**Product: ball screw linear module, 200 mm stroke, sold without motor**

**Who needs it and why**
- Our distributor sells to builders of small dispensing, labelling and test machines.
- They want a ready axis that takes the motor they already have. They run it hard, and have no alignment tools.

**What it must do**
- Stroke: 200 mm, stop to stop.
- Payload: 10 kg on a level axis, its centre of mass within 40 mm of the load face's centre in plan.
- Load face: bears 300 N pressed down through a bolted plate.
- Thrust: 150 N either way at the load face, without end float.
- Speed: 80 mm/s.
- One full step of a 200-step motor: 0.025 mm or less.
- Position error over the stroke: 0.1 mm or less.
- A 0.9 N m motor stalled against either stop does no damage.

**What it must fit**
- NEMA 23: 47.14 mm bolt square, pilot 38.1 x 1.6, shaft 6.35 x 21 to 24.
- NEMA 17: 42.3 mm frame, M3 on a 31 mm square, pilot 22 x 2, shaft 5 x 24.
- The order names the shaft; everything else suits both motors.
- Payload: four M4 on a 30 mm square. A payload plate may overhang the end away from the motor.
- Host: M4 screws from below in two rows 20 mm apart, at any pitch along the axis.
- Users' limit switches: M3, anywhere along the stroke.

**Limits**
- 350 x 60 x 75 mm and 1.5 kg, without motor.
- Indoor workshop, 10 to 40 °C, light dust.
- Worn screw or guide exchanged with hex keys, with nothing to shim or set.

**Volume and cost**
- 1,200 a year.
- Works cost at most €85, bought parts included.

---

## What the loads come to

x runs from the motor end to the tail; z is measured from the underside.

- **Work:** 150 N needs 150 × 4 / (2π × 0.9) = 106 N mm with a 4 mm lead at 90% efficiency. The motor has 900 N mm at a standstill.
- **Stall:** 2π × 900 × 0.9 / 4 = 1,270 N. This sizes the frame.
- **Offset payload:** 98 N × 40 mm, plus 150 N × 15 mm between load face and screw, is 6.2 N m of pitch on the guide.

A 4 mm lead gives 0.02 mm a step and 80 mm/s at 1,200 rpm. A 10 mm lead gives 0.05 mm a step and fails. A 2 mm lead needs 2,400 rpm, where a stepper has little torque left.

## One rail under one screw

| Choice | Taken | Weighed against | Why the other loses |
|---|---|---|---|
| Guide | one 12 mm profile rail below the screw | two 8 mm shafts beside it | 24 mm nut + two 15 mm bushes + four 2 mm walls = 62 mm; the limit is 60 |
| Base | U channel, rail sunk in it | flat bar of the same 12.5 mm floor | the channel is about three times as stiff (14,500 against 4,800 mm⁴) for 23% more metal |
| Thrust bearings | two opposed angular-contact bearings and disc springs | the same bearings with a locknut | a threaded journal and a setting step, against the €85 limit |
| Nut | cylindrical, clamped inside the carriage | flanged | a usual flange is 30 mm high even with flats; sunk, it breaks through a load face 15 mm above the axis |

The length adds up as 41 mm for the drive end, 59 for the carriage, 200 of stroke and two 8 mm plates: 316 mm.

The screw axis lies at z = 41 and the load face at z = 56. The end plate stops at 55, so an overhanging payload clears it by 1 mm.

I take the long guide block. A short one is rated at about 14 N m in pitch, little more than twice 6.2, and this axis is run hard. At both ends of travel the whole block stays on the 250 mm rail, with 0.3 mm to spare at the motor end.

## A screw without float or adjustment

The screw is a rolled 12 x 4, grade C7. Its 9.8 mm root carries a stall, with 300 N of spring force on top, at 1,570 / 75 = 21 MPa. A plain 9.8 mm rod over 259 mm whirls near 17,800 rpm, far above 1,200.

Each bearing sits against a shoulder and takes thrust one way. Two nested pairs of disc springs at the tail press the screw toward the motor with about 300 N. That is twice the working thrust, so the screw stays seated. The springs also absorb heat growth: 259 mm × 11.9 × 10⁻⁶ × 20 K = 0.06 mm between aluminium and steel.

The price is bearing load. The drive bearing works at 300 + 150 = 450 N and takes 300 + 1,270 = 1,570 N in a stall. A 608 has a catalogue limit of 685 N (half its static rating), and some makers allow a quarter, which even 450 N exceeds. So both bearings are sealed angular-contact ones of the same size, 8 x 22 x 7, ordered for 1,570 N of thrust. The wide face of each outer ring lies on its shoulder.

## Holding a stall in the frame

Against the tail stop the springs add to the stall, so support and end plate are pushed apart with 1,570 N at z = 41. For 6061-T6 I allow 165 MPa in daily use and 276 MPa, its yield, in a stall.

- **Support upright:** 1,570 × 20 / (28.6 × 9² / 6) = 81 MPa.
- **Support foot, beside the front counterbores:** 1,570 × 28.8 / (16.6 × 8.8² / 6) = 211 MPa.
- **Support dowels:** 785 N on 7.07 mm² = 111 MPa each, with no help from friction.
- **Front foot screws:** 1,570 × 28.8 / (17.5 × 2) = 1.3 kN each. Their order must name class 12.9 and 1.2 N m, for 2 kN of preload.
- **End plate at its screws:** 1,570 × 31.5 / (27 × 8² / 6) = 172 MPa.
- **End plate screws:** 1,570 × 40.4 / (8.9 × 2) = 3.6 kN each, below their 4.5 kN preload.

Nothing bends for good in a slow stall, but foot and end plate are above the daily figure. How many stalls they stand, and what the rotor's momentum adds at 80 mm/s, must be worked out; both may have to be thicker.

## Two motors on one plate

The NEMA 23 motor bolts to the plate's outer face. The NEMA 17 sits in a square recess, 0.8 mm deep, inside that pattern. A 24 mm shaft ends 1.5 or 0.7 mm short of the screw. Dowels and pilots hold the line, so a rigid clamp coupling serves in work and costs little, but a stall rules it out. Only its motor bore changes with the order.

## Pieces and processes

| Piece | Material | Process, and what it asks |
|---|---|---|
| Base | aluminium 6063-T6 | extruded, so all slots run full length; rail seat and support pad are milled for accuracy |
| Nut strip | mild steel S235 | sawn from 6 x 4 flat bar, drilled and tapped |
| Motor plate, end plate | aluminium 6061-T6 | milled from flat bar in two set-ups |
| Bearing support | aluminium 6061-T6 | milled; bearing seat and sole in one set-up |
| Carriage | aluminium 6061-T6 | milled; holes that cross the nut's seat come before the seat |
| Nut clamp | aluminium 6061-T6 | milled, faced to thickness |
| Coupling | aluminium 6061-T6 | turned, both bores in one chucking, then slit |

At 360 m a year an extrusion die replaces long milling of five T-slots. Aluminium also settles the mass: the base is about 0.4 kg, and would be 1.1 kg in steel.

Bought: screw set, guide, two angular-contact bearings, four disc springs, key, dowels and screws. There are no cables or hoses; switches and their wiring are the user's.

## Assembly and service

1. Press six dowels into the base and slide in the nut strip.
2. Push the rail against the seat's -y flank and tighten it. Fit the support.
3. On the bench, screw the carriage to the guide block through its deep holes. The nut later covers those screws.
4. Insert screw and keyed nut, fit the clamp, and press on the drive bearing.
5. Slide this group in from the tail. Add springs, tail bearing and end plate, whose screws draw the springs to length.
6. Fit the coupling, then the motor plate.

For service, loosen the coupling on the screw's side, take off the end plate and draw the group out. The block goes onto a dummy rail so that it keeps its balls. The spare screw comes with keyed nut, nut clamp and drive bearing already on it, because hex keys can't press a bearing.

## Verdicts

- **Stroke:** met, 259 − 59 = 200 mm. Homing switches use a little of it.
- **Size:** met, 316 x 54 x 68 mm within 350 x 60 x 75.
- **Mass:** to be tested; estimated at 1.3 kg.
- **10 kg payload:** to be tested; 6.2 N m, to be checked on the guide supplier's sheet.
- **300 N on the load face:** met through a bolted plate, at about 0.4 MPa in the carriage's sides and a twentieth of such a guide block's usual static rating. The face is only 1 mm thick over the nut clamp, so point loads there are barred.
- **150 N without float:** met; 300 − 150 = 150 N still holds the screw on its bearing. A single nut has some play of its own, so it is ordered with oversize balls that take up the play, at a higher price and with a little more drag.
- **Speed:** the axis allows 1,200 rpm; the motor's torque curve must show 106 N mm plus the nut's drag there.
- **Hard running:** not shown; the life of bearings, nut and guide is to be calculated from their dynamic ratings.
- **Step:** met, 0.02 mm against 0.025.
- **Position error:** to be tested; C7 allows about 0.05 mm, and warmth adds 200 mm × 11.5 × 10⁻⁶ × 20 K = 0.05 mm, which leaves nothing of the 0.1 mm. The screw must be of a finer grade, such as C5. The nut's oversize balls keep play from adding to the error.
- **Stall:** missed. The frame holds in a slow stall, and the screw's bearings are ordered for the 1,570 N, but thrust toward the tail above 300 N also reaches the motor's bearings through the rigid coupling. The axis must home on a switch. The coupling must give way to one that yields lengthwise by the 0.2 mm left in the springs, plus 0.06 mm of heat growth and the tolerances. Whether one for 0.9 N m fits round shaft ends 0.7 mm apart must still be checked.
- **Motors:** met; each pilot is held over only 0.65 mm.
- **Payload holes and overhang:** met, with 1 mm between an overhanging plate and the end plate.
- **Host screws:** met, at any pitch. The nuts slide in from the motor end with the motor plate off, as those for the switches do; entries milled at mid-length would leave 12 mm of each row where no nut can hold.
- **Switches:** met; their nuts go in with the motor plate off.
- **Temperature:** met for the screw's seating, as the springs take up the 0.06 mm; not for position error, as above.
- **Dust:** to be tested; nut and block are wiped, but screw and rail lie open.
- **Service:** hex keys suffice, and the spare screw brings its pressed drive bearing with it. Whether a new guide's height tolerance lets the nut line up near the bearings without a shim needs a tolerance sum.
- **Cost:** not costed; quotes for 1,200 a year must be summed against the €85 before release. The extrusion and the rigid coupling serve it, but a harmless stall costs the second of these savings. The angular-contact bearings, the nut's oversize balls and the finer screw add to the price.

The screw back-drives, so an upright axis needs a motor with a brake.

I haven't yet put the yielding coupling, the finer screw grade and the foot screws' class into the model below. They hold up the release.

design.py (build123d, millimetres) builds the pieces and their assembly, and ends with product, the parts list, where each made piece names the folder of its shop programs. Its other words: bodies: what moves as one, the first standing still; joins: how the copies of a body hold; joints: a tree, each at 0 in the pose drawn; stops: copies that meet at the end of a range; couples: gears, screws, belts and cables; order: each copy with the way it comes from, and how far; show: about six seconds of the product at work; carries: the load of its use; yearly: how many are made in a year; spec: the ratings, loads, sizes and flows of such a product; tools: tool points with their payload; unit: two parts of one bought reducer or screw.

FILE: design.py
"""Mini ball screw linear module, stroke 200, sold without motor."""
import math

from build123d import *


# ---- Layout: x runs from the motor plate's inner face to the tail
STROKE = 200
AXIS_Z = 41
CARRIAGE_L = 59
SUPPORT_X = 41                          # the support's face toward the carriage
BASE_L = SUPPORT_X + CARRIAGE_L + STROKE
CARRIAGE_X = 164.5
EDGE = 0.4                              # chamfer of milled edges
LEAD_IN = 0.4                           # chamfer of seats and bores
MOUTH = 0.3                             # chamfer of small holes
BREAK = 0.15                            # where a full chamfer would leave no land

# ---- Metric screws
PITCH = {2.5: 0.45, 3: 0.5, 4: 0.7}
CLEARANCE = {2.5: 2.7, 3: 3.4, 4: 4.5}
COUNTERBORE = {2.5: 5, 3: 6, 4: 7.5}
CAP_HEAD = {2.5: (4.5, 2), 3: (5.5, 2.5), 4: (7, 3)}    # ISO 4762: diameter, key
RUN_OUT = 3                             # pitches drilled below a blind thread

# ---- Base extrusion
BASE_W, BASE_H = 42, 22.5
CHANNEL_W, FLOOR_Z = 29, 12.5
CORNER_R, SLOT_R = 0.8, 0.4
SEAT_Z, SEAT_PLAY = 11.5, 0.06          # milled seat of the rail
SEAT_Y = SEAT_PLAY / 2                  # centre of this seat and the block's: their -y flanks are the reference, and the play lies at +y
SIDE_SLOT_Z = 17
SIDE_SLOT = (3.5, 1.4, 5.7, 2.8)        # opening, lip, width and depth of the room, which keys ISO 4032 M3 nuts
PAD_Z, PAD_L, PAD_R = 12.2, 46, 4       # the support's pad, milled with the rail's seat
TOP_SLOT = (4, 2.5, 6.8, 5.6)           # for the nut strip, its room
BOTTOM_SLOT = (4.5, 1.8, 7.4, 3.5)      # for DIN 557 M4 square nuts
BOTTOM_SLOT_Y = 10
RELIEF_W, RELIEF_H = 7, 2.2             # evens the wall under the rail
END_SCREW_Y, END_SCREW_Z = 16.5, 9.5
END_SCREW_L, END_THREAD = 16, 14
DOWEL_D, DOWEL_L = 3, 8                 # ISO 2338; two each locate the plates and the support
DOWEL_Y, DOWEL_Z, DOWEL_IN = 17.5, 3.5, 5
DOWEL_SEAT_D = DOWEL_D - 0.02           # pressed, in the base
DOWEL_HOLE_D = DOWEL_D + 0.02           # sliding, in plates and support
DOWEL_OUT = DOWEL_L - DOWEL_IN + 1      # depth of the sliding hole
DOWEL_SLOT = 0.8                        # a plate's second hole is so much longer, and only clocks it
DOWEL_DRILL, DOWEL_RUN_OUT = 2.8, 0.5   # the drilled hole below a reamed one
END_SCREWS = [(side * END_SCREW_Y, END_SCREW_Z) for side in (-1, 1)]
DOWELS = [(side * DOWEL_Y, DOWEL_Z) for side in (-1, 1)]
DOWEL_SLOT_ENDS = [(DOWEL_Y + way * DOWEL_SLOT / 2, DOWEL_Z) for way in (-1, 1)]

# ---- Linear guide MGN12H
RAIL_W, RAIL_H, RAIL_L = 12, 8, 250
RAIL_X = 47.5
RAIL_PITCH, RAIL_HOLES = 25, 10
RAIL_HOLE_D, RAIL_SINK = 3.5, 4.5
RAIL_SCREW_L = 10                       # through the nut strip
RAIL_HOLE_X = [(RAIL_L - (RAIL_HOLES - 1) * RAIL_PITCH) / 2 + k * RAIL_PITCH for k in range(RAIL_HOLES)]
BALL_D, RACE_R = 2.38, 1.25             # 3/32 inch balls in guide and nut
RACE_Y, RACE_Z, RETURN_Y = 6.2, 5.3, 10.6
# The block with its caps, seals and wires lies under the carriage
BLOCK_W, BLOCK_L, BLOCK_TOP, BLOCK_BOTTOM = 27, 32.4, 13, 3
BLOCK_HOLES, BLOCK_THREAD = 20, 3.5
BLOCK_GAP, SEAL_GAP = 0.4, 0.1
CAP_T, SEAL_T, CAP_INSET = 4.7, 0.8, 0.2
CAP_SCREW_D, CAP_SCREW_L, CAP_HOLE_D = 1.6, 8, 1.7
CAP_SCREWS = [(side * 10.5, 10) for side in (-1, 1)]
TURN_R = (RETURN_Y - RACE_Y) / 2
LOOP_BALLS = 27                         # evenly spaced
WIRE_D, WIRE_Y, WIRE_HOOK, WIRE_X = 0.5, 4.7, 3.5, 20.4
WIRE_GROOVE = 0.8
STRIP_W, STRIP_T = 6, 4                 # bright flat bar
STRIP_Z = FLOOR_Z - TOP_SLOT[1] - STRIP_T

# ---- Disc springs DIN 2093 C 16 on the tail journal: two nested pairs, rim to rim
# They press the screw on the drive bearing with 300 N, twice the working thrust, and take up tolerances and heat growth.
DISC_D, DISC_BORE, DISC_T = 16, 8.2, 0.4
DISC_FREE, DISC_CONE = 0.5, 0.1         # height of the cone, free and fitted
STACK_L = 2 * (2 * DISC_T + DISC_CONE)

# ---- Ball screw 1204 with a cylindrical nut
SCREW_D, LEAD, BALL_CIRCLE = 12, 4, 12.3
THREAD_L = BASE_L - SUPPORT_X - STACK_L
JOURNAL_D, DRIVE_JOURNAL_L = 8, 23.5    # it leaves room for a motor shaft of 24
JOURNAL_PRESS, JOURNAL_PLAY = 0.005, 0.005  # k5 in the drive bearing; g6 in the coupling and the tail bearing
# The nut with its key, wipers and deflectors lies in the carriage
NUT_D, NUT_L, NUT_BORE = 24, 40, 12.6
NUT_PLAY = 0.02                         # g6
KEY_W, KEY_L, KEY_SINK, KEY_PRESS = 3, 12, 1.8, 0.015       # DIN 6885 A in a P9 keyway
WIPER_D, WIPER_T, WIPER_BORE, WIPER_PRESS = 18, 3.5, 12.1, 0.06
CIRCUIT_STEP = 7 * LEAD / 3             # three circuits, 120 degrees apart
CIRCUIT_BALLS = 15
RETURN_ANGLE, RETURN_LIFT = 90, 1.2
WINDOW_L, WINDOW_W, WINDOW_R = 12, 7, 2

# ---- Sealed angular-contact bearings, opposed: the drive bearing locates the screw, and the tail journal slides in its own
# They run with 450 N at most, springs and working thrust together, and take 1570 N in a stall. The wide face of each outer ring lies on its shoulder.
# The rigid coupling passes part of a stall to the motor, so the axis homes on a switch and not on a stop.
BEARING_D, BEARING_W = 22, 7
INNER_RING_D, OUTER_RING_BORE, SHIELD_SINK = 12.5, 19, 0.3
BEARING_BALL_D, BEARING_RACE_R = 3.97, 2.02     # 5/32 inch balls
BEARING_PITCH_R = (BEARING_D + JOURNAL_D) / 4
SEAT_D = BEARING_D + 0.01               # H7: the springs keep the outer rings on their shoulders

# ---- Plates
PLATE_T = 8
PLATE_FOOT_R = 1
PLATE_LIFT = 0.2                        # the plates stay clear of the host
PLATE_SINK = 4.3
MOTOR_PLATE_W, MOTOR_PLATE_R = 54, 2.5
MOTOR_PLATE_H = AXIS_Z + MOTOR_PLATE_W / 2
NEMA23_SQUARE, NEMA23_PILOT, PILOT_DEPTH = 47.14, 38.15, 2      # NEMA 23: pilot 38.1 x 1.6, its recess
NEMA17_SQUARE, NEMA17_SINK = 31, 3.3                            # NEMA 17: M3 on a 31 square
RECESS_W, RECESS_R, RECESS_DEPTH = 42.5, 4.5, 0.8               # NEMA 17: frame 42.3, its recess
MOTOR_BORE = 22.05                                              # NEMA 17: it centres the pilot, 22 x 2
END_PLATE_H, END_PLATE_R, END_PLATE_BORE = 55, 1.5, 14          # a wide payload passes over it

# ---- Bearing support
SUPPORT_W, SUPPORT_T, SUPPORT_TOP, SUPPORT_R = 40, 9, 54, 2
SUPPORT_BORE = 16
WING_Z = BASE_H + 0.4
FOOT_W = CHANNEL_W - 0.4
FOOT_L, FOOT_TOP, FOOT_FILLET, FOOT_CHAMFER = 22.5, 21, 1, 0.8
FOOT_SINK, FOOT_SCREW_L = 4, 10
FOOT_THREAD = PAD_Z - BOTTOM_SLOT[1] - BOTTOM_SLOT[3]       # through the base's floor
FOOT_HOLES = [(x, side * BOTTOM_SLOT_Y) for x in (-14, -27) for side in (-1, 1)]
FOOT_DOWELS = [(-SUPPORT_T / 2, side * BOTTOM_SLOT_Y) for side in (-1, 1)]      # they take the thrust

# ---- Carriage
CARRIAGE_W, CARRIAGE_TOP, CARRIAGE_BOTTOM = 42, 56, 23.5
BLOCK_SEAT_Z = SEAT_Z + BLOCK_TOP
BLOCK_SEAT_W = BLOCK_W + SEAT_PLAY
CARRIAGE_FLOOR, CARRIAGE_SCREW_L = 3, 6     # under the heads of the block's screws
CARRIAGE_BORE, CARRIAGE_R = 18, 0.6
LOAD_SQUARE, LOAD_THREAD = 30, 6
SIDE_HOLE_X, SIDE_HOLE_UP = 20, 10      # M3, for a switch flag
SIDE_THREAD = 6
NUT_SEAT_D = NUT_D + 0.01               # H7: it centres the nut
NUT_SHOULDER = 7                        # the wall between the nut and the tail end
NUT_X = CARRIAGE_L / 2 - NUT_SHOULDER - NUT_L / 2       # the nut's centre
KEYWAY_W, KEYWAY_DEPTH = KEY_W + 0.04, 5                # milled through the floor, where the guide block covers it

# ---- Nut clamp, sunk in the carriage's end toward the motor
CLAMP_ROOM_D = 28
NUT_CLAMP_D, NUT_CLAMP_BORE, NUT_CLAMP_T = CLAMP_ROOM_D - 0.3, 17, 8
EAR_Y, EAR_W, EAR_R, EAR_POCKET = 16, 6.4, 1.5, 7
EAR_SINK = CARRIAGE_L - NUT_SHOULDER - NUT_L + 0.5      # the clamp meets the nut before it meets the floor
EAR_SCREW_L, EAR_THREAD = 16, 9
KEYWAY_X = (EAR_SINK - CARRIAGE_L / 2 - 1, NUT_X + KEY_L / 2)   # centres of the keyway's ends; it opens into the clamp's room
EARS = [(side * EAR_Y, 0) for side in (-1, 1)]

# ---- Coupling
COUPLING_D, COUPLING_L, COUPLING_X = 20, 25, 15
NEMA23_SHAFT, NEMA17_SHAFT = 6.35, 5    # it is reamed for the motor that the buyer names
JOURNAL_IN = COUPLING_X + COUPLING_L / 2 - (SUPPORT_X - DRIVE_JOURNAL_L)    # it stops on the journal's end
SHAFT_ROOM_D = 6.8                      # clears the tip of a long motor shaft
SLIT_W = 0.8
CLAMP_X, CLAMP_Y, CLAMP_SEAT, CLAMP_SCREW_L = 6.5, 6.4, 3, 8
COUPLING_TURN = -42


def square(side):
    """The four corners of a bolt square."""
    return [(a * side / 2, b * side / 2) for a, b in ((-1, -1), (1, -1), (1, 1), (-1, 1))]


def facing(direction, *points):
    """Places on a face that looks along direction."""
    return [Plane(origin=point, z_dir=direction).location for point in points]


def chamfered_hole(d, depth, size=MOUTH):
    Hole(d / 2, depth)
    Cone(d / 2, d / 2 + size, size, align=(Align.CENTER, Align.CENTER, Align.MAX), mode=Mode.SUBTRACT)


def tapped_hole(d, depth):
    """A blind thread with its tap drill below."""
    chamfered_hole(d, depth)
    Hole((d - PITCH[d]) / 2, depth + RUN_OUT * PITCH[d])


def dowel_hole(d, depth):
    """A blind reamed hole with its drilled end below."""
    chamfered_hole(d, depth)
    Hole(DOWEL_DRILL / 2, depth + DOWEL_RUN_OUT)


def screw_hole(d, sink, depth, size=MOUTH):
    """A clearance hole with a counterbore for a cap screw."""
    chamfered_hole(COUNTERBORE[d], sink, size)
    Hole(CLEARANCE[d] / 2, depth)


def groove(width, mouth_z, floor_z):
    """The section of a shallow locating groove along x, with its lead-in."""
    flank = [(width / 2 + MOUTH, mouth_z), (width / 2, mouth_z + math.copysign(MOUTH, floor_z - mouth_z)), (width / 2, floor_z)]
    with BuildSketch(Plane.YZ) as section:
        with Locations((SEAT_Y, 0)):
            Polygon(*flank, *[(-y, z) for y, z in flank[::-1]], align=None)
    return section.sketch


def t_slot(slot, mouth, inward):
    """A T-slot's corners, for an outline that runs anticlockwise."""
    opening, lip, width, depth = slot
    half = [(opening / 2, 0), (opening / 2, lip), (width / 2, lip), (width / 2, lip + depth)]
    corners = [(-a, b) for a, b in half] + half[::-1]
    return [(mouth[0] + a * inward[1] + b * inward[0], mouth[1] - a * inward[0] + b * inward[1], SLOT_R) for a, b in corners]


def base_outline():
    """The extrusion's corners as y, z and radius."""
    right = [
        (RELIEF_W / 2, RELIEF_H, CORNER_R), (RELIEF_W / 2, 0, SLOT_R),
        *t_slot(BOTTOM_SLOT, (BOTTOM_SLOT_Y, 0), (0, 1)),
        (BASE_W / 2, 0, CORNER_R),
        *t_slot(SIDE_SLOT, (BASE_W / 2, SIDE_SLOT_Z), (-1, 0)),
        (BASE_W / 2, BASE_H, CORNER_R), (CHANNEL_W / 2, BASE_H, SLOT_R), (CHANNEL_W / 2, FLOOR_Z, CORNER_R),
    ]
    return right + t_slot(TOP_SLOT, (0, FLOOR_Z), (0, -1)) + [(-y, z, r) for y, z, r in right[::-1]]


def base_section():
    corners = base_outline()
    with BuildSketch() as section:
        Polygon(*[(y, z) for y, z, _ in corners], align=None)
        for radius in (CORNER_R, SLOT_R):
            spots = [(y, z) for y, z, r in corners if r == radius]
            fillet([v for v in section.vertices() if any(math.dist((v.X, v.Y), s) < 0.01 for s in spots)], radius)
    return section.sketch


def make_base():
    with BuildPart() as base:
        extrude(Plane.YZ * base_section(), amount=BASE_L, dir=(1, 0, 0))
        extrude(groove(RAIL_W + SEAT_PLAY, FLOOR_Z, SEAT_Z), amount=BASE_L, both=True, mode=Mode.SUBTRACT)
        with BuildSketch(Plane.XY.offset(PAD_Z)):
            RectangleRounded(2 * PAD_L, CHANNEL_W, PAD_R)
        extrude(amount=BASE_H, mode=Mode.SUBTRACT)
        with Locations(*[(SUPPORT_X + x, y, PAD_Z) for x, y in FOOT_HOLES]):
            chamfered_hole(3, FOOT_THREAD + 1)
        with Locations(*[(SUPPORT_X + x, y, PAD_Z) for x, y in FOOT_DOWELS]):
            dowel_hole(DOWEL_SEAT_D, DOWEL_IN)
        for x, way in ((0, -1), (BASE_L, 1)):
            with Locations(*facing((way, 0, 0), *[(x, y, z) for y, z in END_SCREWS])):
                tapped_hole(4, END_THREAD)
            with Locations(*facing((way, 0, 0), *[(x, y, z) for y, z in DOWELS])):
                dowel_hole(DOWEL_SEAT_D, DOWEL_IN)
    return base.part


def make_nut_strip():
    with BuildPart() as strip:
        Box(RAIL_L, STRIP_W, STRIP_T, align=(Align.MIN, Align.CENTER, Align.MIN))
        with Locations(*[(x, 0, STRIP_T) for x in RAIL_HOLE_X]):
            chamfered_hole(3, STRIP_T)
    return strip.part


def plate_outline(width, height, top_radius):
    with BuildSketch(Plane.YZ) as outline:
        with Locations((0, PLATE_LIFT)):
            Rectangle(width, height - PLATE_LIFT, align=(Align.CENTER, Align.MIN))
        fillet(outline.vertices().group_by(Axis.Y)[-1], top_radius)
        fillet(outline.vertices().group_by(Axis.Y)[0], PLATE_FOOT_R)
    return outline.sketch


def dowel_slot(width):
    with BuildSketch(Plane.YZ) as slot:
        SlotCenterPoint(DOWELS[1], DOWEL_SLOT_ENDS[1], width)
    return slot.sketch


def base_fixing(way):
    """Screw and dowel holes of a plate that lies on the base's end, its outer face looking along way."""
    with Locations(*facing((way, 0, 0), *[(way * PLATE_T, y, z) for y, z in END_SCREWS])):
        screw_hole(4, PLATE_SINK, PLATE_T, BREAK)
    with Locations(*facing((-way, 0, 0), (0, *DOWELS[0]))):
        dowel_hole(DOWEL_HOLE_D, DOWEL_OUT)
    extrude(dowel_slot(DOWEL_HOLE_D), amount=way * DOWEL_OUT, mode=Mode.SUBTRACT)
    loft([dowel_slot(DOWEL_HOLE_D + 2 * MOUTH), Pos(way * MOUTH, 0, 0) * dowel_slot(DOWEL_HOLE_D)], ruled=True, mode=Mode.SUBTRACT)


def make_motor_plate():
    with BuildPart() as plate:
        extrude(plate_outline(MOTOR_PLATE_W, MOTOR_PLATE_H, MOTOR_PLATE_R), amount=-PLATE_T)
        chamfer([e for face in plate.faces().filter_by(Axis.X) for e in face.edges()], EDGE)
        with BuildSketch(Plane.YZ.offset(-PLATE_T)):
            with Locations((0, AXIS_Z)):
                RectangleRounded(RECESS_W, RECESS_W, RECESS_R)
        extrude(amount=RECESS_DEPTH, mode=Mode.SUBTRACT)
        with Locations(*facing((-1, 0, 0), (RECESS_DEPTH - PLATE_T, 0, AXIS_Z))):
            chamfered_hole(NEMA23_PILOT, PILOT_DEPTH - RECESS_DEPTH, BREAK)
        with Locations(*facing((-1, 0, 0), (PILOT_DEPTH - PLATE_T, 0, AXIS_Z))):
            chamfered_hole(MOTOR_BORE, PLATE_T, BREAK)
        with Locations(*facing((-1, 0, 0), *[(-PLATE_T, y, AXIS_Z + z) for y, z in square(NEMA23_SQUARE)])):
            chamfered_hole(4, PLATE_T)
        with Locations(*facing((1, 0, 0), (0, 0, AXIS_Z))):
            chamfered_hole(MOTOR_BORE, PLATE_T, LEAD_IN)
        with Locations(*facing((1, 0, 0), *[(0, y, AXIS_Z + z) for y, z in square(NEMA17_SQUARE)])):
            screw_hole(3, NEMA17_SINK, PLATE_T)
        base_fixing(-1)
    return plate.part


def make_end_plate():
    with BuildPart() as plate:
        extrude(plate_outline(BASE_W, END_PLATE_H, END_PLATE_R), amount=PLATE_T)
        chamfer([e for face in plate.faces().filter_by(Axis.X) for e in face.edges()], EDGE)
        with Locations(*facing((-1, 0, 0), (0, 0, AXIS_Z))):
            chamfered_hole(SEAT_D, BEARING_W, LEAD_IN)
        with Locations(*facing((1, 0, 0), (PLATE_T, 0, AXIS_Z))):
            chamfered_hole(END_PLATE_BORE, PLATE_T)
        base_fixing(1)
    return plate.part


def make_bearing_support():
    with BuildPart() as support:
        # Upright, with the bearing's face at x = 0
        with BuildSketch(Plane.YZ) as upright:
            with Locations((0, PAD_Z)):
                Rectangle(SUPPORT_W, SUPPORT_TOP - PAD_Z, align=(Align.CENTER, Align.MIN))
            fillet(upright.vertices().group_by(Axis.Y)[-1], SUPPORT_R)
        extrude(amount=-SUPPORT_T)
        chamfer([e for face in support.faces().filter_by(Axis.X) for e in face.edges() if e.center().Z > PAD_Z + 1], EDGE)
        # Foot, which lies in the base's channel
        with BuildSketch(Plane.XZ) as foot:
            back = -SUPPORT_T - FOOT_L
            Polygon((back, PAD_Z), (-SUPPORT_T / 2, PAD_Z), (-SUPPORT_T / 2, WING_Z), (-SUPPORT_T, WING_Z), (-SUPPORT_T, FOOT_TOP), (back, FOOT_TOP), align=None)
            fillet(foot.vertices().sort_by_distance((-SUPPORT_T, FOOT_TOP))[0], FOOT_FILLET)
        extrude(amount=FOOT_W / 2, both=True)
        # The wings clear the base's walls
        with Locations(*[(0, side * (FOOT_W + SUPPORT_W) / 2, WING_Z) for side in (-1, 1)]):
            Box(3 * SUPPORT_T, SUPPORT_W, WING_Z, align=(Align.CENTER, Align.CENTER, Align.MAX), mode=Mode.SUBTRACT)
        chamfer(support.edges().filter_by(Axis.X).group_by(Axis.Z)[0], FOOT_CHAMFER)
        with Locations(*facing((1, 0, 0), (0, 0, AXIS_Z))):
            chamfered_hole(SEAT_D, BEARING_W, LEAD_IN)
        with Locations(*facing((-1, 0, 0), (-SUPPORT_T, 0, AXIS_Z))):
            chamfered_hole(SUPPORT_BORE, SUPPORT_T, LEAD_IN)
        with Locations(*[(x, y, FOOT_TOP) for x, y in FOOT_HOLES]):
            screw_hole(3, FOOT_SINK, FOOT_TOP - PAD_Z)
        with Locations(*facing((0, 0, -1), *[(x, y, PAD_Z) for x, y in FOOT_DOWELS])):
            dowel_hole(DOWEL_HOLE_D, DOWEL_OUT)
    return support.part


def make_carriage():
    """Its origin lies on the screw's axis, under the middle of the load face."""
    top, bottom, seat = CARRIAGE_TOP - AXIS_Z, CARRIAGE_BOTTOM - AXIS_Z, BLOCK_SEAT_Z - AXIS_Z
    with BuildPart() as carriage:
        with BuildSketch(Plane.XY.offset(bottom)) as plan:
            Rectangle(CARRIAGE_L, CARRIAGE_W)
            fillet(plan.vertices(), CARRIAGE_R)
        extrude(amount=top - bottom)
        chamfer([e for face in carriage.faces().filter_by(Axis.Z) for e in face.edges()], EDGE)
        # Shallow channel that locates the guide block
        extrude(groove(BLOCK_SEAT_W, bottom, seat), amount=CARRIAGE_L, both=True, mode=Mode.SUBTRACT)
        # Load holes, and the deep holes whose screws seat below the nut
        with Locations(*[(x, y, top) for x, y in square(LOAD_SQUARE)]):
            tapped_hole(4, LOAD_THREAD)
        with Locations(*[(x, y, top) for x, y in square(BLOCK_HOLES)]):
            screw_hole(3, top - seat - CARRIAGE_FLOOR, top - bottom)
        # Threads for a switch flag, on either side
        for side in (-1, 1):
            with Locations(*facing((0, side, 0), *[(x, side * CARRIAGE_W / 2, SIDE_HOLE_UP) for x in (-SIDE_HOLE_X, SIDE_HOLE_X)])):
                tapped_hole(3, SIDE_THREAD)
        # Nut seat with its keyway, open toward the motor, and the clamp's room with pockets and threads for the ears
        with Locations(*facing((-1, 0, 0), (-CARRIAGE_L / 2, 0, 0))):
            chamfered_hole(CLAMP_ROOM_D, EAR_SINK)
            Hole(CARRIAGE_BORE / 2, CARRIAGE_L)
        with Locations(*facing((-1, 0, 0), (EAR_SINK - CARRIAGE_L / 2, 0, 0))):
            chamfered_hole(NUT_SEAT_D, CARRIAGE_L - NUT_SHOULDER - EAR_SINK, LEAD_IN)
        with BuildSketch(Plane.XY.offset(seat)):
            SlotCenterPoint((sum(KEYWAY_X) / 2, 0), (KEYWAY_X[1], 0), KEYWAY_W)
        extrude(amount=KEYWAY_DEPTH, mode=Mode.SUBTRACT)
        with BuildSketch(Plane.YZ.offset(-CARRIAGE_L / 2)):
            SlotCenterToCenter(2 * EAR_Y, EAR_POCKET)
        extrude(amount=EAR_SINK, mode=Mode.SUBTRACT)
        with Locations(*facing((-1, 0, 0), *[(EAR_SINK - CARRIAGE_L / 2, y, z) for y, z in EARS])):
            tapped_hole(3, EAR_THREAD)
    return carriage.part


def make_nut_clamp():
    """It presses the nut on the bore's shoulder; x = 0 lies on the nut."""
    with BuildPart() as clamp:
        with BuildSketch(Plane.YZ) as outline:
            Circle(NUT_CLAMP_D / 2)
            SlotCenterToCenter(2 * EAR_Y, EAR_W)
            fillet([v for v in outline.vertices() if abs(v.X) < NUT_CLAMP_D / 2 and abs(v.Y) > 1], EAR_R)
        extrude(amount=-NUT_CLAMP_T)
        chamfer([e for face in clamp.faces().filter_by(Axis.X) for e in face.edges()], MOUTH)
        with Locations(*facing((-1, 0, 0), (-NUT_CLAMP_T, 0, 0))):
            chamfered_hole(NUT_CLAMP_BORE, NUT_CLAMP_T)
        with Locations(*facing((-1, 0, 0), *[(-NUT_CLAMP_T, y, z) for y, z in EARS])):
            chamfered_hole(CLEARANCE[3], NUT_CLAMP_T, BREAK)
    return clamp.part


def make_coupling(motor_shaft=NEMA23_SHAFT):
    """Rigid clamp coupling along x: the motor's bore toward -x, the screw's toward +x."""
    with BuildPart() as coupling:
        Cylinder(COUPLING_D / 2, COUPLING_L, rotation=(0, 90, 0))
        chamfer(coupling.edges().filter_by(GeomType.CIRCLE), EDGE)
        with Locations(*facing((-1, 0, 0), (-COUPLING_L / 2, 0, 0))):
            chamfered_hole(motor_shaft, COUPLING_L, LEAD_IN)
        with Locations(*facing((1, 0, 0), (COUPLING_L / 2, 0, 0))):
            chamfered_hole(JOURNAL_D, JOURNAL_IN, LEAD_IN)
            Hole(SHAFT_ROOM_D / 2, COUPLING_L / 2)
        # A long slit, and a half cross slit that lets each end close by itself
        Box(COUPLING_L, COUPLING_D, SLIT_W, align=(Align.CENTER, Align.MAX, Align.CENTER), mode=Mode.SUBTRACT)
        Box(SLIT_W, COUPLING_D, COUPLING_D, align=(Align.CENTER, Align.CENTER, Align.MIN), mode=Mode.SUBTRACT)
        with Locations((-CLAMP_X, -CLAMP_Y, 0), (CLAMP_X, -CLAMP_Y, 0)):
            Cylinder(2.5 / 2, COUPLING_D, mode=Mode.SUBTRACT)
            Cylinder(CLEARANCE[2.5] / 2, COUPLING_D, align=(Align.CENTER, Align.CENTER, Align.MIN), mode=Mode.SUBTRACT)
            with Locations((0, 0, CLAMP_SEAT)):
                Cylinder(COUNTERBORE[2.5] / 2, COUPLING_D, align=(Align.CENTER, Align.CENTER, Align.MIN), mode=Mode.SUBTRACT)
    return coupling.part


# ---- Bought: the ball screw set, built along z

def race_turns(first, count):
    """Turns of the right-handed ball track; it crosses +x at z = 0."""
    with BuildPart() as turn:
        with BuildLine():
            Helix(LEAD, LEAD, BALL_CIRCLE / 2)
        with BuildSketch(Plane.XZ):
            with Locations((BALL_CIRCLE / 2, 0)):
                Circle(RACE_R)
        sweep(is_frenet=True)
    return [Pos(0, 0, (first + k) * LEAD) * turn.part for k in range(count)]


def make_ball_screw():
    """z = 0 is the shoulder at the drive bearing."""
    with BuildPart() as screw:
        Cylinder(SCREW_D / 2, THREAD_L, align=(Align.CENTER, Align.CENTER, Align.MIN))
        add(race_turns(-1, math.ceil(THREAD_L / LEAD) + 2), mode=Mode.SUBTRACT)
        with Locations((0, 0, -DRIVE_JOURNAL_L)):
            Cylinder((JOURNAL_D - JOURNAL_PLAY) / 2, DRIVE_JOURNAL_L + THREAD_L + STACK_L + BEARING_W, align=(Align.CENTER, Align.CENTER, Align.MIN))
        Cylinder((JOURNAL_D + JOURNAL_PRESS) / 2, BEARING_W, align=(Align.CENTER, Align.CENTER, Align.MAX))
        ends = screw.faces().filter_by(Axis.Z).sort_by(Axis.Z)
        chamfer(ends[0].edges() + ends[-1].edges(), LEAD_IN)
    return screw.part


def circuit_point(angle):
    """A ball's centre in one circuit. Round 180 degrees the deflector lifts it over the crest and back by one lead."""
    t = min(max((angle - 180) / RETURN_ANGLE + 0.5, 0), 1)
    radius = BALL_CIRCLE / 2 + RETURN_LIFT * math.sin(math.pi * t)
    back = t ** 3 * (10 - 15 * t + 6 * t * t)
    return Vector(radius * math.cos(math.radians(angle)), radius * math.sin(math.radians(angle)), LEAD * (angle / 360 - back))


def circuit_balls():
    track = Edge.make_spline([circuit_point(angle) for angle in range(0, 360, 3)], periodic=True)
    return [Pos(track.position_at(k / CIRCUIT_BALLS)) for k in range(CIRCUIT_BALLS)]


CIRCUITS = [Pos(0, 0, k * CIRCUIT_STEP) * Rot(0, 0, 360 * k * CIRCUIT_STEP / LEAD) for k in (-1, 0, 1)]


def window():
    """The room of one deflector, through the nut's wall toward -x."""
    with BuildPart() as room:
        with BuildSketch(Plane.YZ):
            RectangleRounded(WINDOW_L, WINDOW_W, WINDOW_R)
        extrude(amount=-NUT_D)
    return room.part


def make_ball_nut():
    with BuildPart() as nut:
        Cylinder((NUT_D - NUT_PLAY) / 2, NUT_L)
        chamfer(nut.edges().sort_by(Axis.Z)[-1], LEAD_IN)
        Cylinder(NUT_BORE / 2, NUT_L, mode=Mode.SUBTRACT)
        turns = math.ceil(NUT_L / 2 / LEAD)
        add(race_turns(-turns, 2 * turns), mode=Mode.SUBTRACT)
        with Locations((0, 0, -NUT_L / 2), (0, 0, NUT_L / 2)):
            Hole(WIPER_D / 2, WIPER_T)
        add([place * window() for place in CIRCUITS], mode=Mode.SUBTRACT)
        with BuildSketch(Plane.YZ.offset(NUT_D / 2)):
            SlotOverall(KEY_L, KEY_W - KEY_PRESS, rotation=90)
        extrude(amount=-KEY_SINK, mode=Mode.SUBTRACT)
    return nut.part


def make_deflector():
    with BuildPart() as deflector:
        Cylinder(NUT_D / 2 - 0.2, 2 * WINDOW_W)
        Cylinder(NUT_BORE / 2, 2 * WINDOW_W, mode=Mode.SUBTRACT)
        add(window(), mode=Mode.INTERSECT)
        with BuildLine() as path:
            Spline(*[circuit_point(angle) for angle in range(90, 271, 15)])
        with BuildSketch(Plane(path.line @ 0, z_dir=path.line % 0)):
            Circle(RACE_R + 0.1)
        sweep(mode=Mode.SUBTRACT)
    return deflector.part


def make_nut_wiper():
    with BuildPart() as wiper:
        Cylinder((WIPER_D + WIPER_PRESS) / 2, WIPER_T)
        Hole(WIPER_BORE / 2)
    return wiper.part


def make_ball():
    with BuildPart() as ball:
        Sphere(BALL_D / 2)
    return ball.part


# ---- Bought: the linear guide, with z = 0 on the rail's seat

def make_rail():
    with BuildPart() as rail:
        with BuildSketch(Plane.YZ) as section:
            Rectangle(RAIL_W, RAIL_H, align=(Align.CENTER, Align.MIN))
            chamfer(section.vertices(), EDGE)
            with Locations((-RACE_Y, RACE_Z), (RACE_Y, RACE_Z)):
                Circle(RACE_R, mode=Mode.SUBTRACT)
                Rectangle(2 * (RACE_Y - WIRE_Y) + WIRE_GROOVE, WIRE_GROOVE, mode=Mode.SUBTRACT)
        extrude(amount=RAIL_L)
        with Locations(*[(x, 0, RAIL_H) for x in RAIL_HOLE_X]):
            CounterBoreHole(RAIL_HOLE_D / 2, COUNTERBORE[3] / 2, RAIL_SINK)
    return rail.part


def saddle(inset, gap):
    """The section of block, caps and seals, astride the rail."""
    with BuildSketch(Plane.YZ) as section:
        with Locations((0, BLOCK_BOTTOM)):
            Rectangle(BLOCK_W - 2 * inset, BLOCK_TOP - BLOCK_BOTTOM - inset, align=(Align.CENTER, Align.MIN))
        chamfer(section.vertices(), MOUTH)
        Rectangle(RAIL_W + 2 * gap, 2 * (RAIL_H + gap), mode=Mode.SUBTRACT)
    return section.sketch


def make_guide_block():
    with BuildPart() as block:
        extrude(saddle(0, BLOCK_GAP), amount=BLOCK_L / 2, both=True)
        with Locations(*facing((1, 0, 0), *[(0, side * y, RACE_Z) for side in (-1, 1) for y in (RACE_Y, RETURN_Y)])):
            Cylinder(RACE_R, BLOCK_L, mode=Mode.SUBTRACT)
        with Locations(*[(x, y, BLOCK_TOP) for x, y in square(BLOCK_HOLES)]):
            tapped_hole(3, BLOCK_THREAD)
        for way in (-1, 1):
            with Locations(*facing((way, 0, 0), *[(way * BLOCK_L / 2, y, z) for y, z in CAP_SCREWS])):
                Hole(CAP_SCREW_D / 2, CAP_SCREW_L - CAP_T - SEAL_T + 1)
    return block.part


def make_end_cap():
    """It turns the balls from the rail into the return bores; x = 0 lies on the block."""
    with BuildPart() as cap:
        extrude(saddle(CAP_INSET, BLOCK_GAP), amount=CAP_T)
        with Locations(*[(0, side * (RACE_Y + TURN_R), RACE_Z) for side in (-1, 1)]):
            Torus(TURN_R, RACE_R, mode=Mode.SUBTRACT)
        with Locations(*facing((1, 0, 0), *[(CAP_T, y, z) for y, z in CAP_SCREWS])):
            Hole(CAP_HOLE_D / 2, CAP_T)
        with Locations((WIRE_X - BLOCK_L / 2 - WIRE_D / 2, 0, RACE_Z)):
            Box(CAP_T, 2 * (WIRE_Y + WIRE_HOOK), WIRE_D, align=(Align.MIN, Align.CENTER, Align.CENTER), mode=Mode.SUBTRACT)
    return cap.part


def make_end_seal():
    with BuildPart() as seal:
        extrude(saddle(CAP_INSET, SEAL_GAP), amount=SEAL_T)
        with Locations(*facing((1, 0, 0), *[(SEAL_T, y, z) for y, z in CAP_SCREWS])):
            Hole(CAP_HOLE_D / 2, SEAL_T)
    return seal.part


def make_seal_screw():
    head_d, head_h, cross = 3, 1, (1.7, 0.4)
    with BuildPart() as screw:
        Cylinder(head_d / 2, head_h, align=(Align.CENTER, Align.CENTER, Align.MIN))
        fillet(screw.edges().sort_by(Axis.Z)[-1], head_h / 2)
        with BuildSketch(Plane.XY.offset(head_h)):
            Rectangle(*cross)
            Rectangle(*cross, rotation=90)
        extrude(amount=-0.6 * head_h, mode=Mode.SUBTRACT)
        Cylinder(CAP_SCREW_D / 2, CAP_SCREW_L, align=(Align.CENTER, Align.CENTER, Align.MAX))
    return screw.part


def make_ball_retainer():
    with BuildPart() as wire:
        with BuildLine() as path:
            FilletPolyline((-WIRE_X, WIRE_HOOK), (-WIRE_X, 0), (WIRE_X, 0), (WIRE_X, WIRE_HOOK), radius=WIRE_D)
        with BuildSketch(Plane(path.line @ 0, z_dir=path.line % 0)):
            Circle(WIRE_D / 2)
        sweep()
    return wire.part


def loop_balls():
    track = SlotCenterToCenter(BLOCK_L, 2 * TURN_R).wire()
    return [Pos(0, side * (RACE_Y + TURN_R), RACE_Z) * Pos(track.position_at(k / LOOP_BALLS)) for side in (-1, 1) for k in range(LOOP_BALLS)]


# ---- Bought: bearings and fasteners

def make_inner_ring():
    with BuildPart() as ring:
        with BuildSketch():
            Circle(INNER_RING_D / 2)
            Circle(JOURNAL_D / 2, mode=Mode.SUBTRACT)
        extrude(amount=BEARING_W)
        chamfer(ring.edges().filter_by(GeomType.CIRCLE), 0.2)
        with Locations((0, 0, BEARING_W / 2)):
            Torus(BEARING_PITCH_R, BEARING_RACE_R, mode=Mode.SUBTRACT)
    return ring.part


def make_outer_ring():
    """Cage, shields and the ring of balls, which runs in the inner ring's groove, are drawn as one with it"""
    with BuildPart() as ring:
        with BuildSketch():
            Circle(BEARING_D / 2)
            Circle(INNER_RING_D / 2 + 0.1, mode=Mode.SUBTRACT)
        extrude(amount=BEARING_W)
        chamfer(ring.edges().filter_by(GeomType.CIRCLE).group_by(SortBy.RADIUS)[-1], MOUTH)
        with Locations((0, 0, 0), (0, 0, BEARING_W)):
            Hole(OUTER_RING_BORE / 2, SHIELD_SINK)
            Torus(OUTER_RING_BORE / 2 - 1, 2 * SHIELD_SINK, mode=Mode.SUBTRACT)
        with Locations((0, 0, BEARING_W / 2)):
            Torus(BEARING_PITCH_R, BEARING_BALL_D / 2)
    return ring.part


def shank(d, length):
    with BuildPart() as pin:
        Cylinder(d / 2, length, align=(Align.CENTER, Align.CENTER, Align.MAX))
        chamfer(pin.edges().sort_by(Axis.Z)[0], 0.12 * d)
    return pin.part


def socket(key, top):
    with BuildSketch(Plane.XY.offset(top)) as hexagon:
        RegularPolygon(key / 2, 6, major_radius=False)
    return hexagon.sketch


def make_cap_screw(d, length):
    head_d, key = CAP_HEAD[d]
    with BuildPart() as screw:
        Cylinder(head_d / 2, d, align=(Align.CENTER, Align.CENTER, Align.MIN))
        chamfer(screw.edges().sort_by(Axis.Z)[-1], 0.1 * d)
        extrude(socket(key, d), amount=-0.55 * d, mode=Mode.SUBTRACT)
        add(shank(d, length))
    return screw.part


def make_button_screw(length):
    head_d, head_h, crown_d, rim, key = 5.7, 1.65, 2.4, 0.25, 2     # ISO 7380 M3
    with BuildPart() as screw:
        with BuildSketch(Plane.XZ):
            with BuildLine():
                Polyline((crown_d / 2, head_h), (0, head_h), (0, 0), (head_d / 2, 0), (head_d / 2, rim))
                RadiusArc((crown_d / 2, head_h), (head_d / 2, rim), 3)
            make_face()
        revolve(axis=Axis.Z)
        extrude(socket(key, head_h), amount=-1, mode=Mode.SUBTRACT)
        add(shank(3, length))
    return screw.part


def make_key():
    with BuildPart() as key:
        with BuildSketch():
            SlotOverall(KEY_L, KEY_W)
        extrude(amount=-KEY_W)
        chamfer([e for face in key.faces().filter_by(Axis.Z) for e in face.edges()], BREAK)
    return key.part


def make_disc_spring():
    """As fitted; it bears with its inner edge on z = 0."""
    with BuildPart() as disc:
        with BuildSketch(Plane.XZ):
            Polygon((DISC_BORE / 2, 0), (DISC_D / 2, DISC_CONE), (DISC_D / 2, DISC_CONE + DISC_T), (DISC_BORE / 2, DISC_T), align=None)
        revolve(axis=Axis.Z)
    return disc.part


def make_dowel():
    with BuildPart() as dowel:
        Cylinder(DOWEL_D / 2, DOWEL_L, align=(Align.CENTER, Align.CENTER, Align.MIN))
        chamfer(dowel.edges().filter_by(GeomType.CIRCLE), MOUTH)
    return dowel.part

if __name__ == "__main__":
    TO_TAIL, TO_MOTOR = Rot(0, 90, 0), Rot(0, -90, 0)       # a piece's z along +x or -x
    ENDS = [Rot(0, 0, 0), Rot(0, 0, 180)]
    at_carriage = Pos(CARRIAGE_X, 0, AXIS_Z)
    at_nut = at_carriage * Pos(NUT_X, 0, 0) * TO_TAIL
    at_block = Pos(CARRIAGE_X, 0, SEAT_Z)
    at_coupling = Pos(COUPLING_X, 0, AXIS_Z) * Rot(COUPLING_TURN, 0, 0)
    at_screw = Pos(SUPPORT_X, 0, AXIS_Z) * TO_TAIL * Rot(0, 0, -360 * (CARRIAGE_X + NUT_X - SUPPORT_X) / LEAD)
    at_bearings = [Pos(x, 0, AXIS_Z) * TO_TAIL for x in (SUPPORT_X - BEARING_W, BASE_L)]

    ball, dowel, deflector, wiper = make_ball(), make_dowel(), make_deflector(), make_nut_wiper()
    end_cap, end_seal, seal_screw, retainer = make_end_cap(), make_end_seal(), make_seal_screw(), make_ball_retainer()
    inner_ring, outer_ring, disc_spring = make_inner_ring(), make_outer_ring(), make_disc_spring()
    rail_screw, foot_screw = make_cap_screw(3, RAIL_SCREW_L), make_cap_screw(3, FOOT_SCREW_L)
    plate_screw, ear_screw = make_cap_screw(4, END_SCREW_L), make_cap_screw(3, EAR_SCREW_L)
    clamp_screw, carriage_screw = make_cap_screw(2.5, CLAMP_SCREW_L), make_button_screw(CARRIAGE_SCREW_L)

    assembly = Compound(children=[
        Pos(0, 0, 0) * make_base(),  # Base-1
        Pos(RAIL_X, 0, STRIP_Z) * make_nut_strip(),  # Nut strip-1
        Pos(0, 0, 0) * make_motor_plate(),  # Motor plate-1
        Pos(BASE_L, 0, 0) * make_end_plate(),  # End plate-1
        Pos(SUPPORT_X, 0, 0) * make_bearing_support(),  # Bearing support-1
        at_carriage * make_carriage(),  # Carriage-1
        at_carriage * Pos(NUT_X - NUT_L / 2, 0, 0) * make_nut_clamp(),  # Nut clamp-1
        at_coupling * make_coupling(),  # Coupling-1
        at_screw * make_ball_screw(),  # Ball screw-1
        at_nut * make_ball_nut(),  # Ball nut-1
        at_carriage * Pos(NUT_X, 0, KEY_SINK - NUT_D / 2) * make_key(),  # Key-1
        *[at_nut * circuit * deflector for circuit in CIRCUITS],  # Deflector
        *[at_nut * Pos(0, 0, way * (NUT_L - WIPER_T) / 2) * wiper for way in (-1, 1)],  # Nut wiper
        *[at_nut * circuit * place * ball for circuit in CIRCUITS for place in circuit_balls()],  # Nut ball
        Pos(RAIL_X, 0, SEAT_Z) * make_rail(),  # Rail-1
        at_block * make_guide_block(),  # Guide block-1
        *[at_block * end * Pos(BLOCK_L / 2, 0, 0) * end_cap for end in ENDS],  # End cap
        *[at_block * end * Pos(BLOCK_L / 2 + CAP_T, 0, 0) * end_seal for end in ENDS],  # End seal
        *[at_block * end * Pos(BLOCK_L / 2 + CAP_T + SEAL_T, y, z) * TO_TAIL * seal_screw for end in ENDS for y, z in CAP_SCREWS],  # Seal screw
        *[at_block * end * Pos(0, WIRE_Y, RACE_Z) * retainer for end in ENDS],  # Ball retainer
        *[at_block * place * ball for place in loop_balls()],  # Guide ball
        *[place * outer_ring for place in at_bearings],  # Bearing outer ring
        *[place * inner_ring for place in at_bearings],  # Bearing inner ring
        *[Pos(BASE_L - STACK_L + x, 0, AXIS_Z) * TO_TAIL * disc_spring for x in (0, DISC_T)],  # Disc spring
        *[Pos(BASE_L - x, 0, AXIS_Z) * TO_MOTOR * disc_spring for x in (DISC_T, 0)],  # Disc spring
        *[Pos(x, y, z) * TO_TAIL * dowel for x in (DOWEL_IN - DOWEL_L, BASE_L - DOWEL_IN) for y, z in DOWELS],  # Dowel
        *[Pos(SUPPORT_X + x, y, PAD_Z - DOWEL_IN) * dowel for x, y in FOOT_DOWELS],  # Dowel
        *[Pos(RAIL_X + x, 0, SEAT_Z + RAIL_H - RAIL_SINK) * rail_screw for x in RAIL_HOLE_X],  # Rail screw
        *[Pos(PLATE_SINK - PLATE_T, y, z) * TO_MOTOR * plate_screw for y, z in END_SCREWS],  # Plate screw
        *[Pos(BASE_L + PLATE_T - PLATE_SINK, y, z) * TO_TAIL * plate_screw for y, z in END_SCREWS],  # Plate screw
        *[Pos(SUPPORT_X + x, y, FOOT_TOP - FOOT_SINK) * foot_screw for x, y in FOOT_HOLES],  # Foot screw
        *[Pos(CARRIAGE_X + x, y, BLOCK_SEAT_Z + CARRIAGE_FLOOR) * carriage_screw for x, y in square(BLOCK_HOLES)],  # Carriage screw
        *[at_carriage * Pos(NUT_X - NUT_L / 2 - NUT_CLAMP_T, y, z) * TO_MOTOR * ear_screw for y, z in EARS],  # Nut clamp screw
        *[at_coupling * Pos(x, -CLAMP_Y, CLAMP_SEAT) * clamp_screw for x in (CLAMP_X, -CLAMP_X)],  # Clamp screw
    ])


def copies(name, count, first=1):
    return [f"{name}-{k}" for k in range(first, first + count)]


def thread(d, start, end):
    return {"male": False, "d": d, "pitch": PITCH[d], "from": list(start), "to": list(end)}


BLACK, SILVER = "#1e2226 anodised", "#dde3e4 anodised"
SCREW_SET = f"ball screw set 1204 C7, rolled, ends finished, with cylindrical keyway nut {NUT_D} x {NUT_L}, free of play by oversize balls"
GUIDE = "linear guide MGN12H, rail 250"
BEARING = f"angular-contact bearing {JOURNAL_D} x {BEARING_D} x {BEARING_W}, sealed, for 1570 N of thrust"
NUT_PARTS = ["Ball nut-1", *copies("Deflector", 3), *copies("Nut wiper", 2), *copies("Nut ball", 3 * CIRCUIT_BALLS)]
BLOCK_PARTS = ["Guide block-1", *copies("End cap", 2), *copies("End seal", 2), *copies("Seal screw", 4), *copies("Ball retainer", 2), *copies("Guide ball", 2 * LOOP_BALLS)]
TRAVEL = [SUPPORT_X + CARRIAGE_L / 2 - CARRIAGE_X, BASE_L - CARRIAGE_L / 2 - CARRIAGE_X]
UP, DOWN, MOTOR_END, TAIL_END = [0, 0, 1], [0, 0, -1], [-1, 0, 0], [1, 0, 0]
THRUST, STALL = 150, 1270               # newtons at work, and with the user's 0.9 N m motor stalled on a stop

product = {
    "name": "Mini ball screw linear module, stroke 200",
    "yearly": 1200,
    "pieces": {
        "Base": {"folder": "base", "material": "aluminium 6063-T6", "finish": SILVER},
        "Nut strip": {"folder": "nut_strip", "material": "mild steel S235", "finish": "zinc steel"},
        "Motor plate": {"folder": "motor_plate", "material": "aluminium 6061-T6", "finish": BLACK},
        "End plate": {"folder": "end_plate", "material": "aluminium 6061-T6", "finish": BLACK},
        "Bearing support": {"folder": "bearing_support", "material": "aluminium 6061-T6", "finish": BLACK},
        "Carriage": {"folder": "carriage", "material": "aluminium 6061-T6", "finish": BLACK},
        "Nut clamp": {"folder": "nut_clamp", "material": "aluminium 6061-T6", "finish": BLACK},
        "Coupling": {"folder": "coupling", "material": "aluminium 6061-T6", "finish": SILVER},
        "Ball screw": {"bought": SCREW_SET, "material": "bearing steel 100Cr6", "finish": "chrome"},
        "Ball nut": {"bought": SCREW_SET, "material": "case-hardening steel 16MnCr5", "finish": "chrome"},
        "Deflector": {"bought": SCREW_SET, "material": "PPS-GF40", "finish": "red plastic"},
        "Nut wiper": {"bought": SCREW_SET, "material": "acetal (POM)", "finish": "white plastic"},
        "Nut ball": {"bought": SCREW_SET, "material": "bearing steel 100Cr6", "finish": "chrome"},
        "Rail": {"bought": GUIDE, "material": "bearing steel 100Cr6", "finish": "stainless steel"},
        "Guide block": {"bought": GUIDE, "material": "stainless steel 420", "finish": "steel",
                        "threads": [thread(3, (x, y, BLOCK_TOP), (x, y, BLOCK_TOP - BLOCK_THREAD)) for x, y in square(BLOCK_HOLES)]},
        "End cap": {"bought": GUIDE, "material": "acetal (POM)", "finish": "black plastic"},
        "End seal": {"bought": GUIDE, "material": "rubber NBR", "finish": "black rubber"},
        "Seal screw": {"bought": GUIDE, "material": "stainless steel 304", "finish": "stainless steel"},
        "Ball retainer": {"bought": GUIDE, "material": "stainless spring steel 301", "finish": "stainless steel"},
        "Guide ball": {"bought": GUIDE, "material": "bearing steel 100Cr6", "finish": "chrome"},
        "Bearing outer ring": {"bought": BEARING, "material": "bearing steel 100Cr6", "finish": "chrome"},
        "Bearing inner ring": {"bought": BEARING, "material": "bearing steel 100Cr6", "finish": "chrome"},
        "Disc spring": {"bought": f"disc spring DIN 2093 C {DISC_D} x {DISC_BORE} x {DISC_T}, free height {DISC_T + DISC_FREE:g}", "material": "spring steel", "finish": "steel"},
        "Key": {"bought": f"parallel key DIN 6885 A {KEY_W}x{KEY_W}x{KEY_L}", "material": "steel C45", "finish": "steel"},
        "Dowel": {"bought": f"ISO2338 {DOWEL_D}x{DOWEL_L}"},
        # Every screw goes in with medium thread-locker, which is not listed as a join
        "Rail screw": {"bought": f"ISO4762 M3x{RAIL_SCREW_L}", "finish": "blackened steel"},
        "Plate screw": {"bought": f"ISO4762 M4x{END_SCREW_L}", "finish": "blackened steel"},      # class 12.9, 3.6 N m: 4.5 kN each
        "Foot screw": {"bought": f"ISO4762 M3x{FOOT_SCREW_L}", "finish": "blackened steel"},
        "Carriage screw": {"bought": f"ISO7380 M3x{CARRIAGE_SCREW_L}", "finish": "blackened steel"},
        "Nut clamp screw": {"bought": f"ISO4762 M3x{EAR_SCREW_L}", "finish": "blackened steel"},      # class 12.9, 1.2 N m: 2 kN each
        "Clamp screw": {"bought": f"ISO4762 M2.5x{CLAMP_SCREW_L}", "finish": "blackened steel"},
    },
    "bodies": {
        "frame": ["Base-1"],
        "screw": ["Ball screw-1", "Coupling-1", *copies("Clamp screw", 2), *copies("Bearing inner ring", 2), *copies("Disc spring", 4)],
        "carriage": ["Carriage-1", "Nut clamp-1", "Key-1", *NUT_PARTS, *BLOCK_PARTS, *copies("Carriage screw", 4), *copies("Nut clamp screw", 2)],
    },
    "joins": [
        ["Bearing inner ring-1", "Ball screw-1", "press"],
        ["Key-1", "Ball nut-1", "press"],
        *[[dowel, "Base-1", "press"] for dowel in copies("Dowel", 6)],
        # The wipers come fitted in the bought nut, by a press or by small set screws
        *[[wiper, "Ball nut-1", "press"] for wiper in copies("Nut wiper", 2)],
        ["Coupling-1", "Ball screw-1", "clamp"],
    ],
    "joints": [
        {"name": "travel", "type": "slide", "on": "frame", "moves": "carriage", "at": [CARRIAGE_X, 0, SEAT_Z + RACE_Z], "axis": TAIL_END, "range": TRAVEL},
        {"name": "screw", "type": "hinge", "on": "frame", "moves": "screw", "at": [SUPPORT_X, 0, AXIS_Z], "axis": TAIL_END},
    ],
    "stops": [
        {"joint": "travel", "at": TRAVEL[0], "between": ["Carriage-1", "Bearing support-1"]},
        {"joint": "travel", "at": TRAVEL[1], "between": ["Carriage-1", "End plate-1"]},
    ],
    # The screw drives the carriage, 4 mm a turn; the couple is written from the carriage's side
    "couples": [{"follows": "screw", "drive": "travel", "ratio": -360 / LEAD, "between": ["Ball screw-1", "Ball nut-1"], "unit": True}],
    # The axis is sold bare: no motor, brake, switch, guard or cable belongs to it. It back-drives, so upright it needs a motor with a brake.
    # Nuts for limit switches and for the host's screws slide into the side and bottom slots with the motor plate off; its dowels bring it back in line.
    "tools": [{"on": "Carriage-1", "at": [CARRIAGE_X, 0, CARRIAGE_TOP], "payload_kg": 10}],
    # Seats and dowels locate every piece, so each screw is tightened at its own step and nothing is set afterwards.
    "order": [
        {"put": ["Base-1"]},
        {"put": copies("Dowel", 2), "from": MOTOR_END, "travel": 15},
        {"put": copies("Dowel", 2, 3), "from": TAIL_END, "travel": 15},
        {"put": copies("Dowel", 2, 5), "from": UP, "travel": 20},
        {"put": ["Nut strip-1"], "from": TAIL_END, "travel": RAIL_L + 10},
        # The rail's reference side is pushed against the seat's -y flank while its screws are tightened.
        {"put": ["Rail-1"], "from": UP, "travel": 30},
        {"put": copies("Rail screw", RAIL_HOLES), "from": UP, "travel": 30},
        {"put": ["Bearing support-1"], "from": UP, "travel": 20},
        {"put": copies("Foot screw", 4), "from": UP, "travel": 50},
        {"group": "spindle", "steps": [{"put": ["Ball screw-1", *NUT_PARTS]}, {"put": ["Key-1"], "from": DOWN, "travel": 10}]},
        # The block stays on its dummy rail until it slides onto the rail's end.
        {"group": "slide", "steps": [
            {"put": BLOCK_PARTS},
            # The channel's -y flank is pushed against the block's reference side while the screws are tightened.
            {"put": ["Carriage-1"], "from": UP, "travel": 20},
            {"put": copies("Carriage screw", 4), "from": UP, "travel": 40},
            {"put": ["@spindle"], "from": MOTOR_END, "travel": 180},
            {"put": ["Nut clamp-1"], "from": MOTOR_END, "travel": 140},
            {"put": copies("Nut clamp screw", 2), "from": MOTOR_END, "travel": 25},
            {"put": ["Bearing outer ring-1", "Bearing inner ring-1"], "from": MOTOR_END, "travel": 30}]},
        {"put": ["@slide"], "from": TAIL_END, "travel": BASE_L},
        *[{"put": [disc], "from": TAIL_END, "travel": 15} for disc in copies("Disc spring", 4)],
        {"put": ["Bearing outer ring-2", "Bearing inner ring-2"], "from": TAIL_END, "travel": 15},
        # The end plate's screws draw the disc springs to their fitted length.
        {"put": ["End plate-1"], "from": TAIL_END, "travel": 20},
        {"put": copies("Plate screw", 2, 3), "from": TAIL_END, "travel": 25},
        {"put": ["Coupling-1"], "from": MOTOR_END, "travel": 30},
        {"put": copies("Clamp screw", 2), "from": [0, -math.sin(math.radians(COUPLING_TURN)), math.cos(math.radians(COUPLING_TURN))], "travel": 20},
        {"put": ["Motor plate-1"], "from": MOTOR_END, "travel": 20},
        {"put": copies("Plate screw", 2), "from": MOTOR_END, "travel": 25},
    ],
    "show": [
        {"move": {"travel": TRAVEL[1] - 1}, "seconds": 1.6},
        {"move": {"travel": TRAVEL[0] + 1}, "seconds": 3},
        {"move": {"travel": 0}, "seconds": 1.4},
    ],
    "carries": [{"on": ["Carriage-1"], "newtons": 300}],
    "spec": {
        "size": [BASE_L + 2 * PLATE_T, MOTOR_PLATE_W, MOTOR_PLATE_H],
        "grams": 1200,
        "mates": [["Motor plate-1", "NEMA 23"], ["Motor plate-1", "NEMA 17"], ["Carriage-1", f"holes {LOAD_SQUARE}"]],
        # 900 N mm is the torque of the user's NEMA 23 motor.
        "work": [{"drive": "screw", "by": "motor", "out": "travel", "travel": STROKE, "newtons": THRUST, "rated": 900}],
        # A stall on either stop pushes the support and the end plate apart.
        "loads": [{"on": "Carriage-1", "newtons": THRUST, "way": TAIL_END}, {"on": "Carriage-1", "newtons": THRUST, "way": MOTOR_END},
                  {"on": "Bearing support-1", "newtons": STALL, "way": MOTOR_END, "at": [SUPPORT_X, 0, AXIS_Z]},
                  {"on": "End plate-1", "newtons": STALL, "way": TAIL_END, "at": [BASE_L, 0, AXIS_Z]},
                  {"joint": "screw", "newton_metres": 0.9}],
    },
}
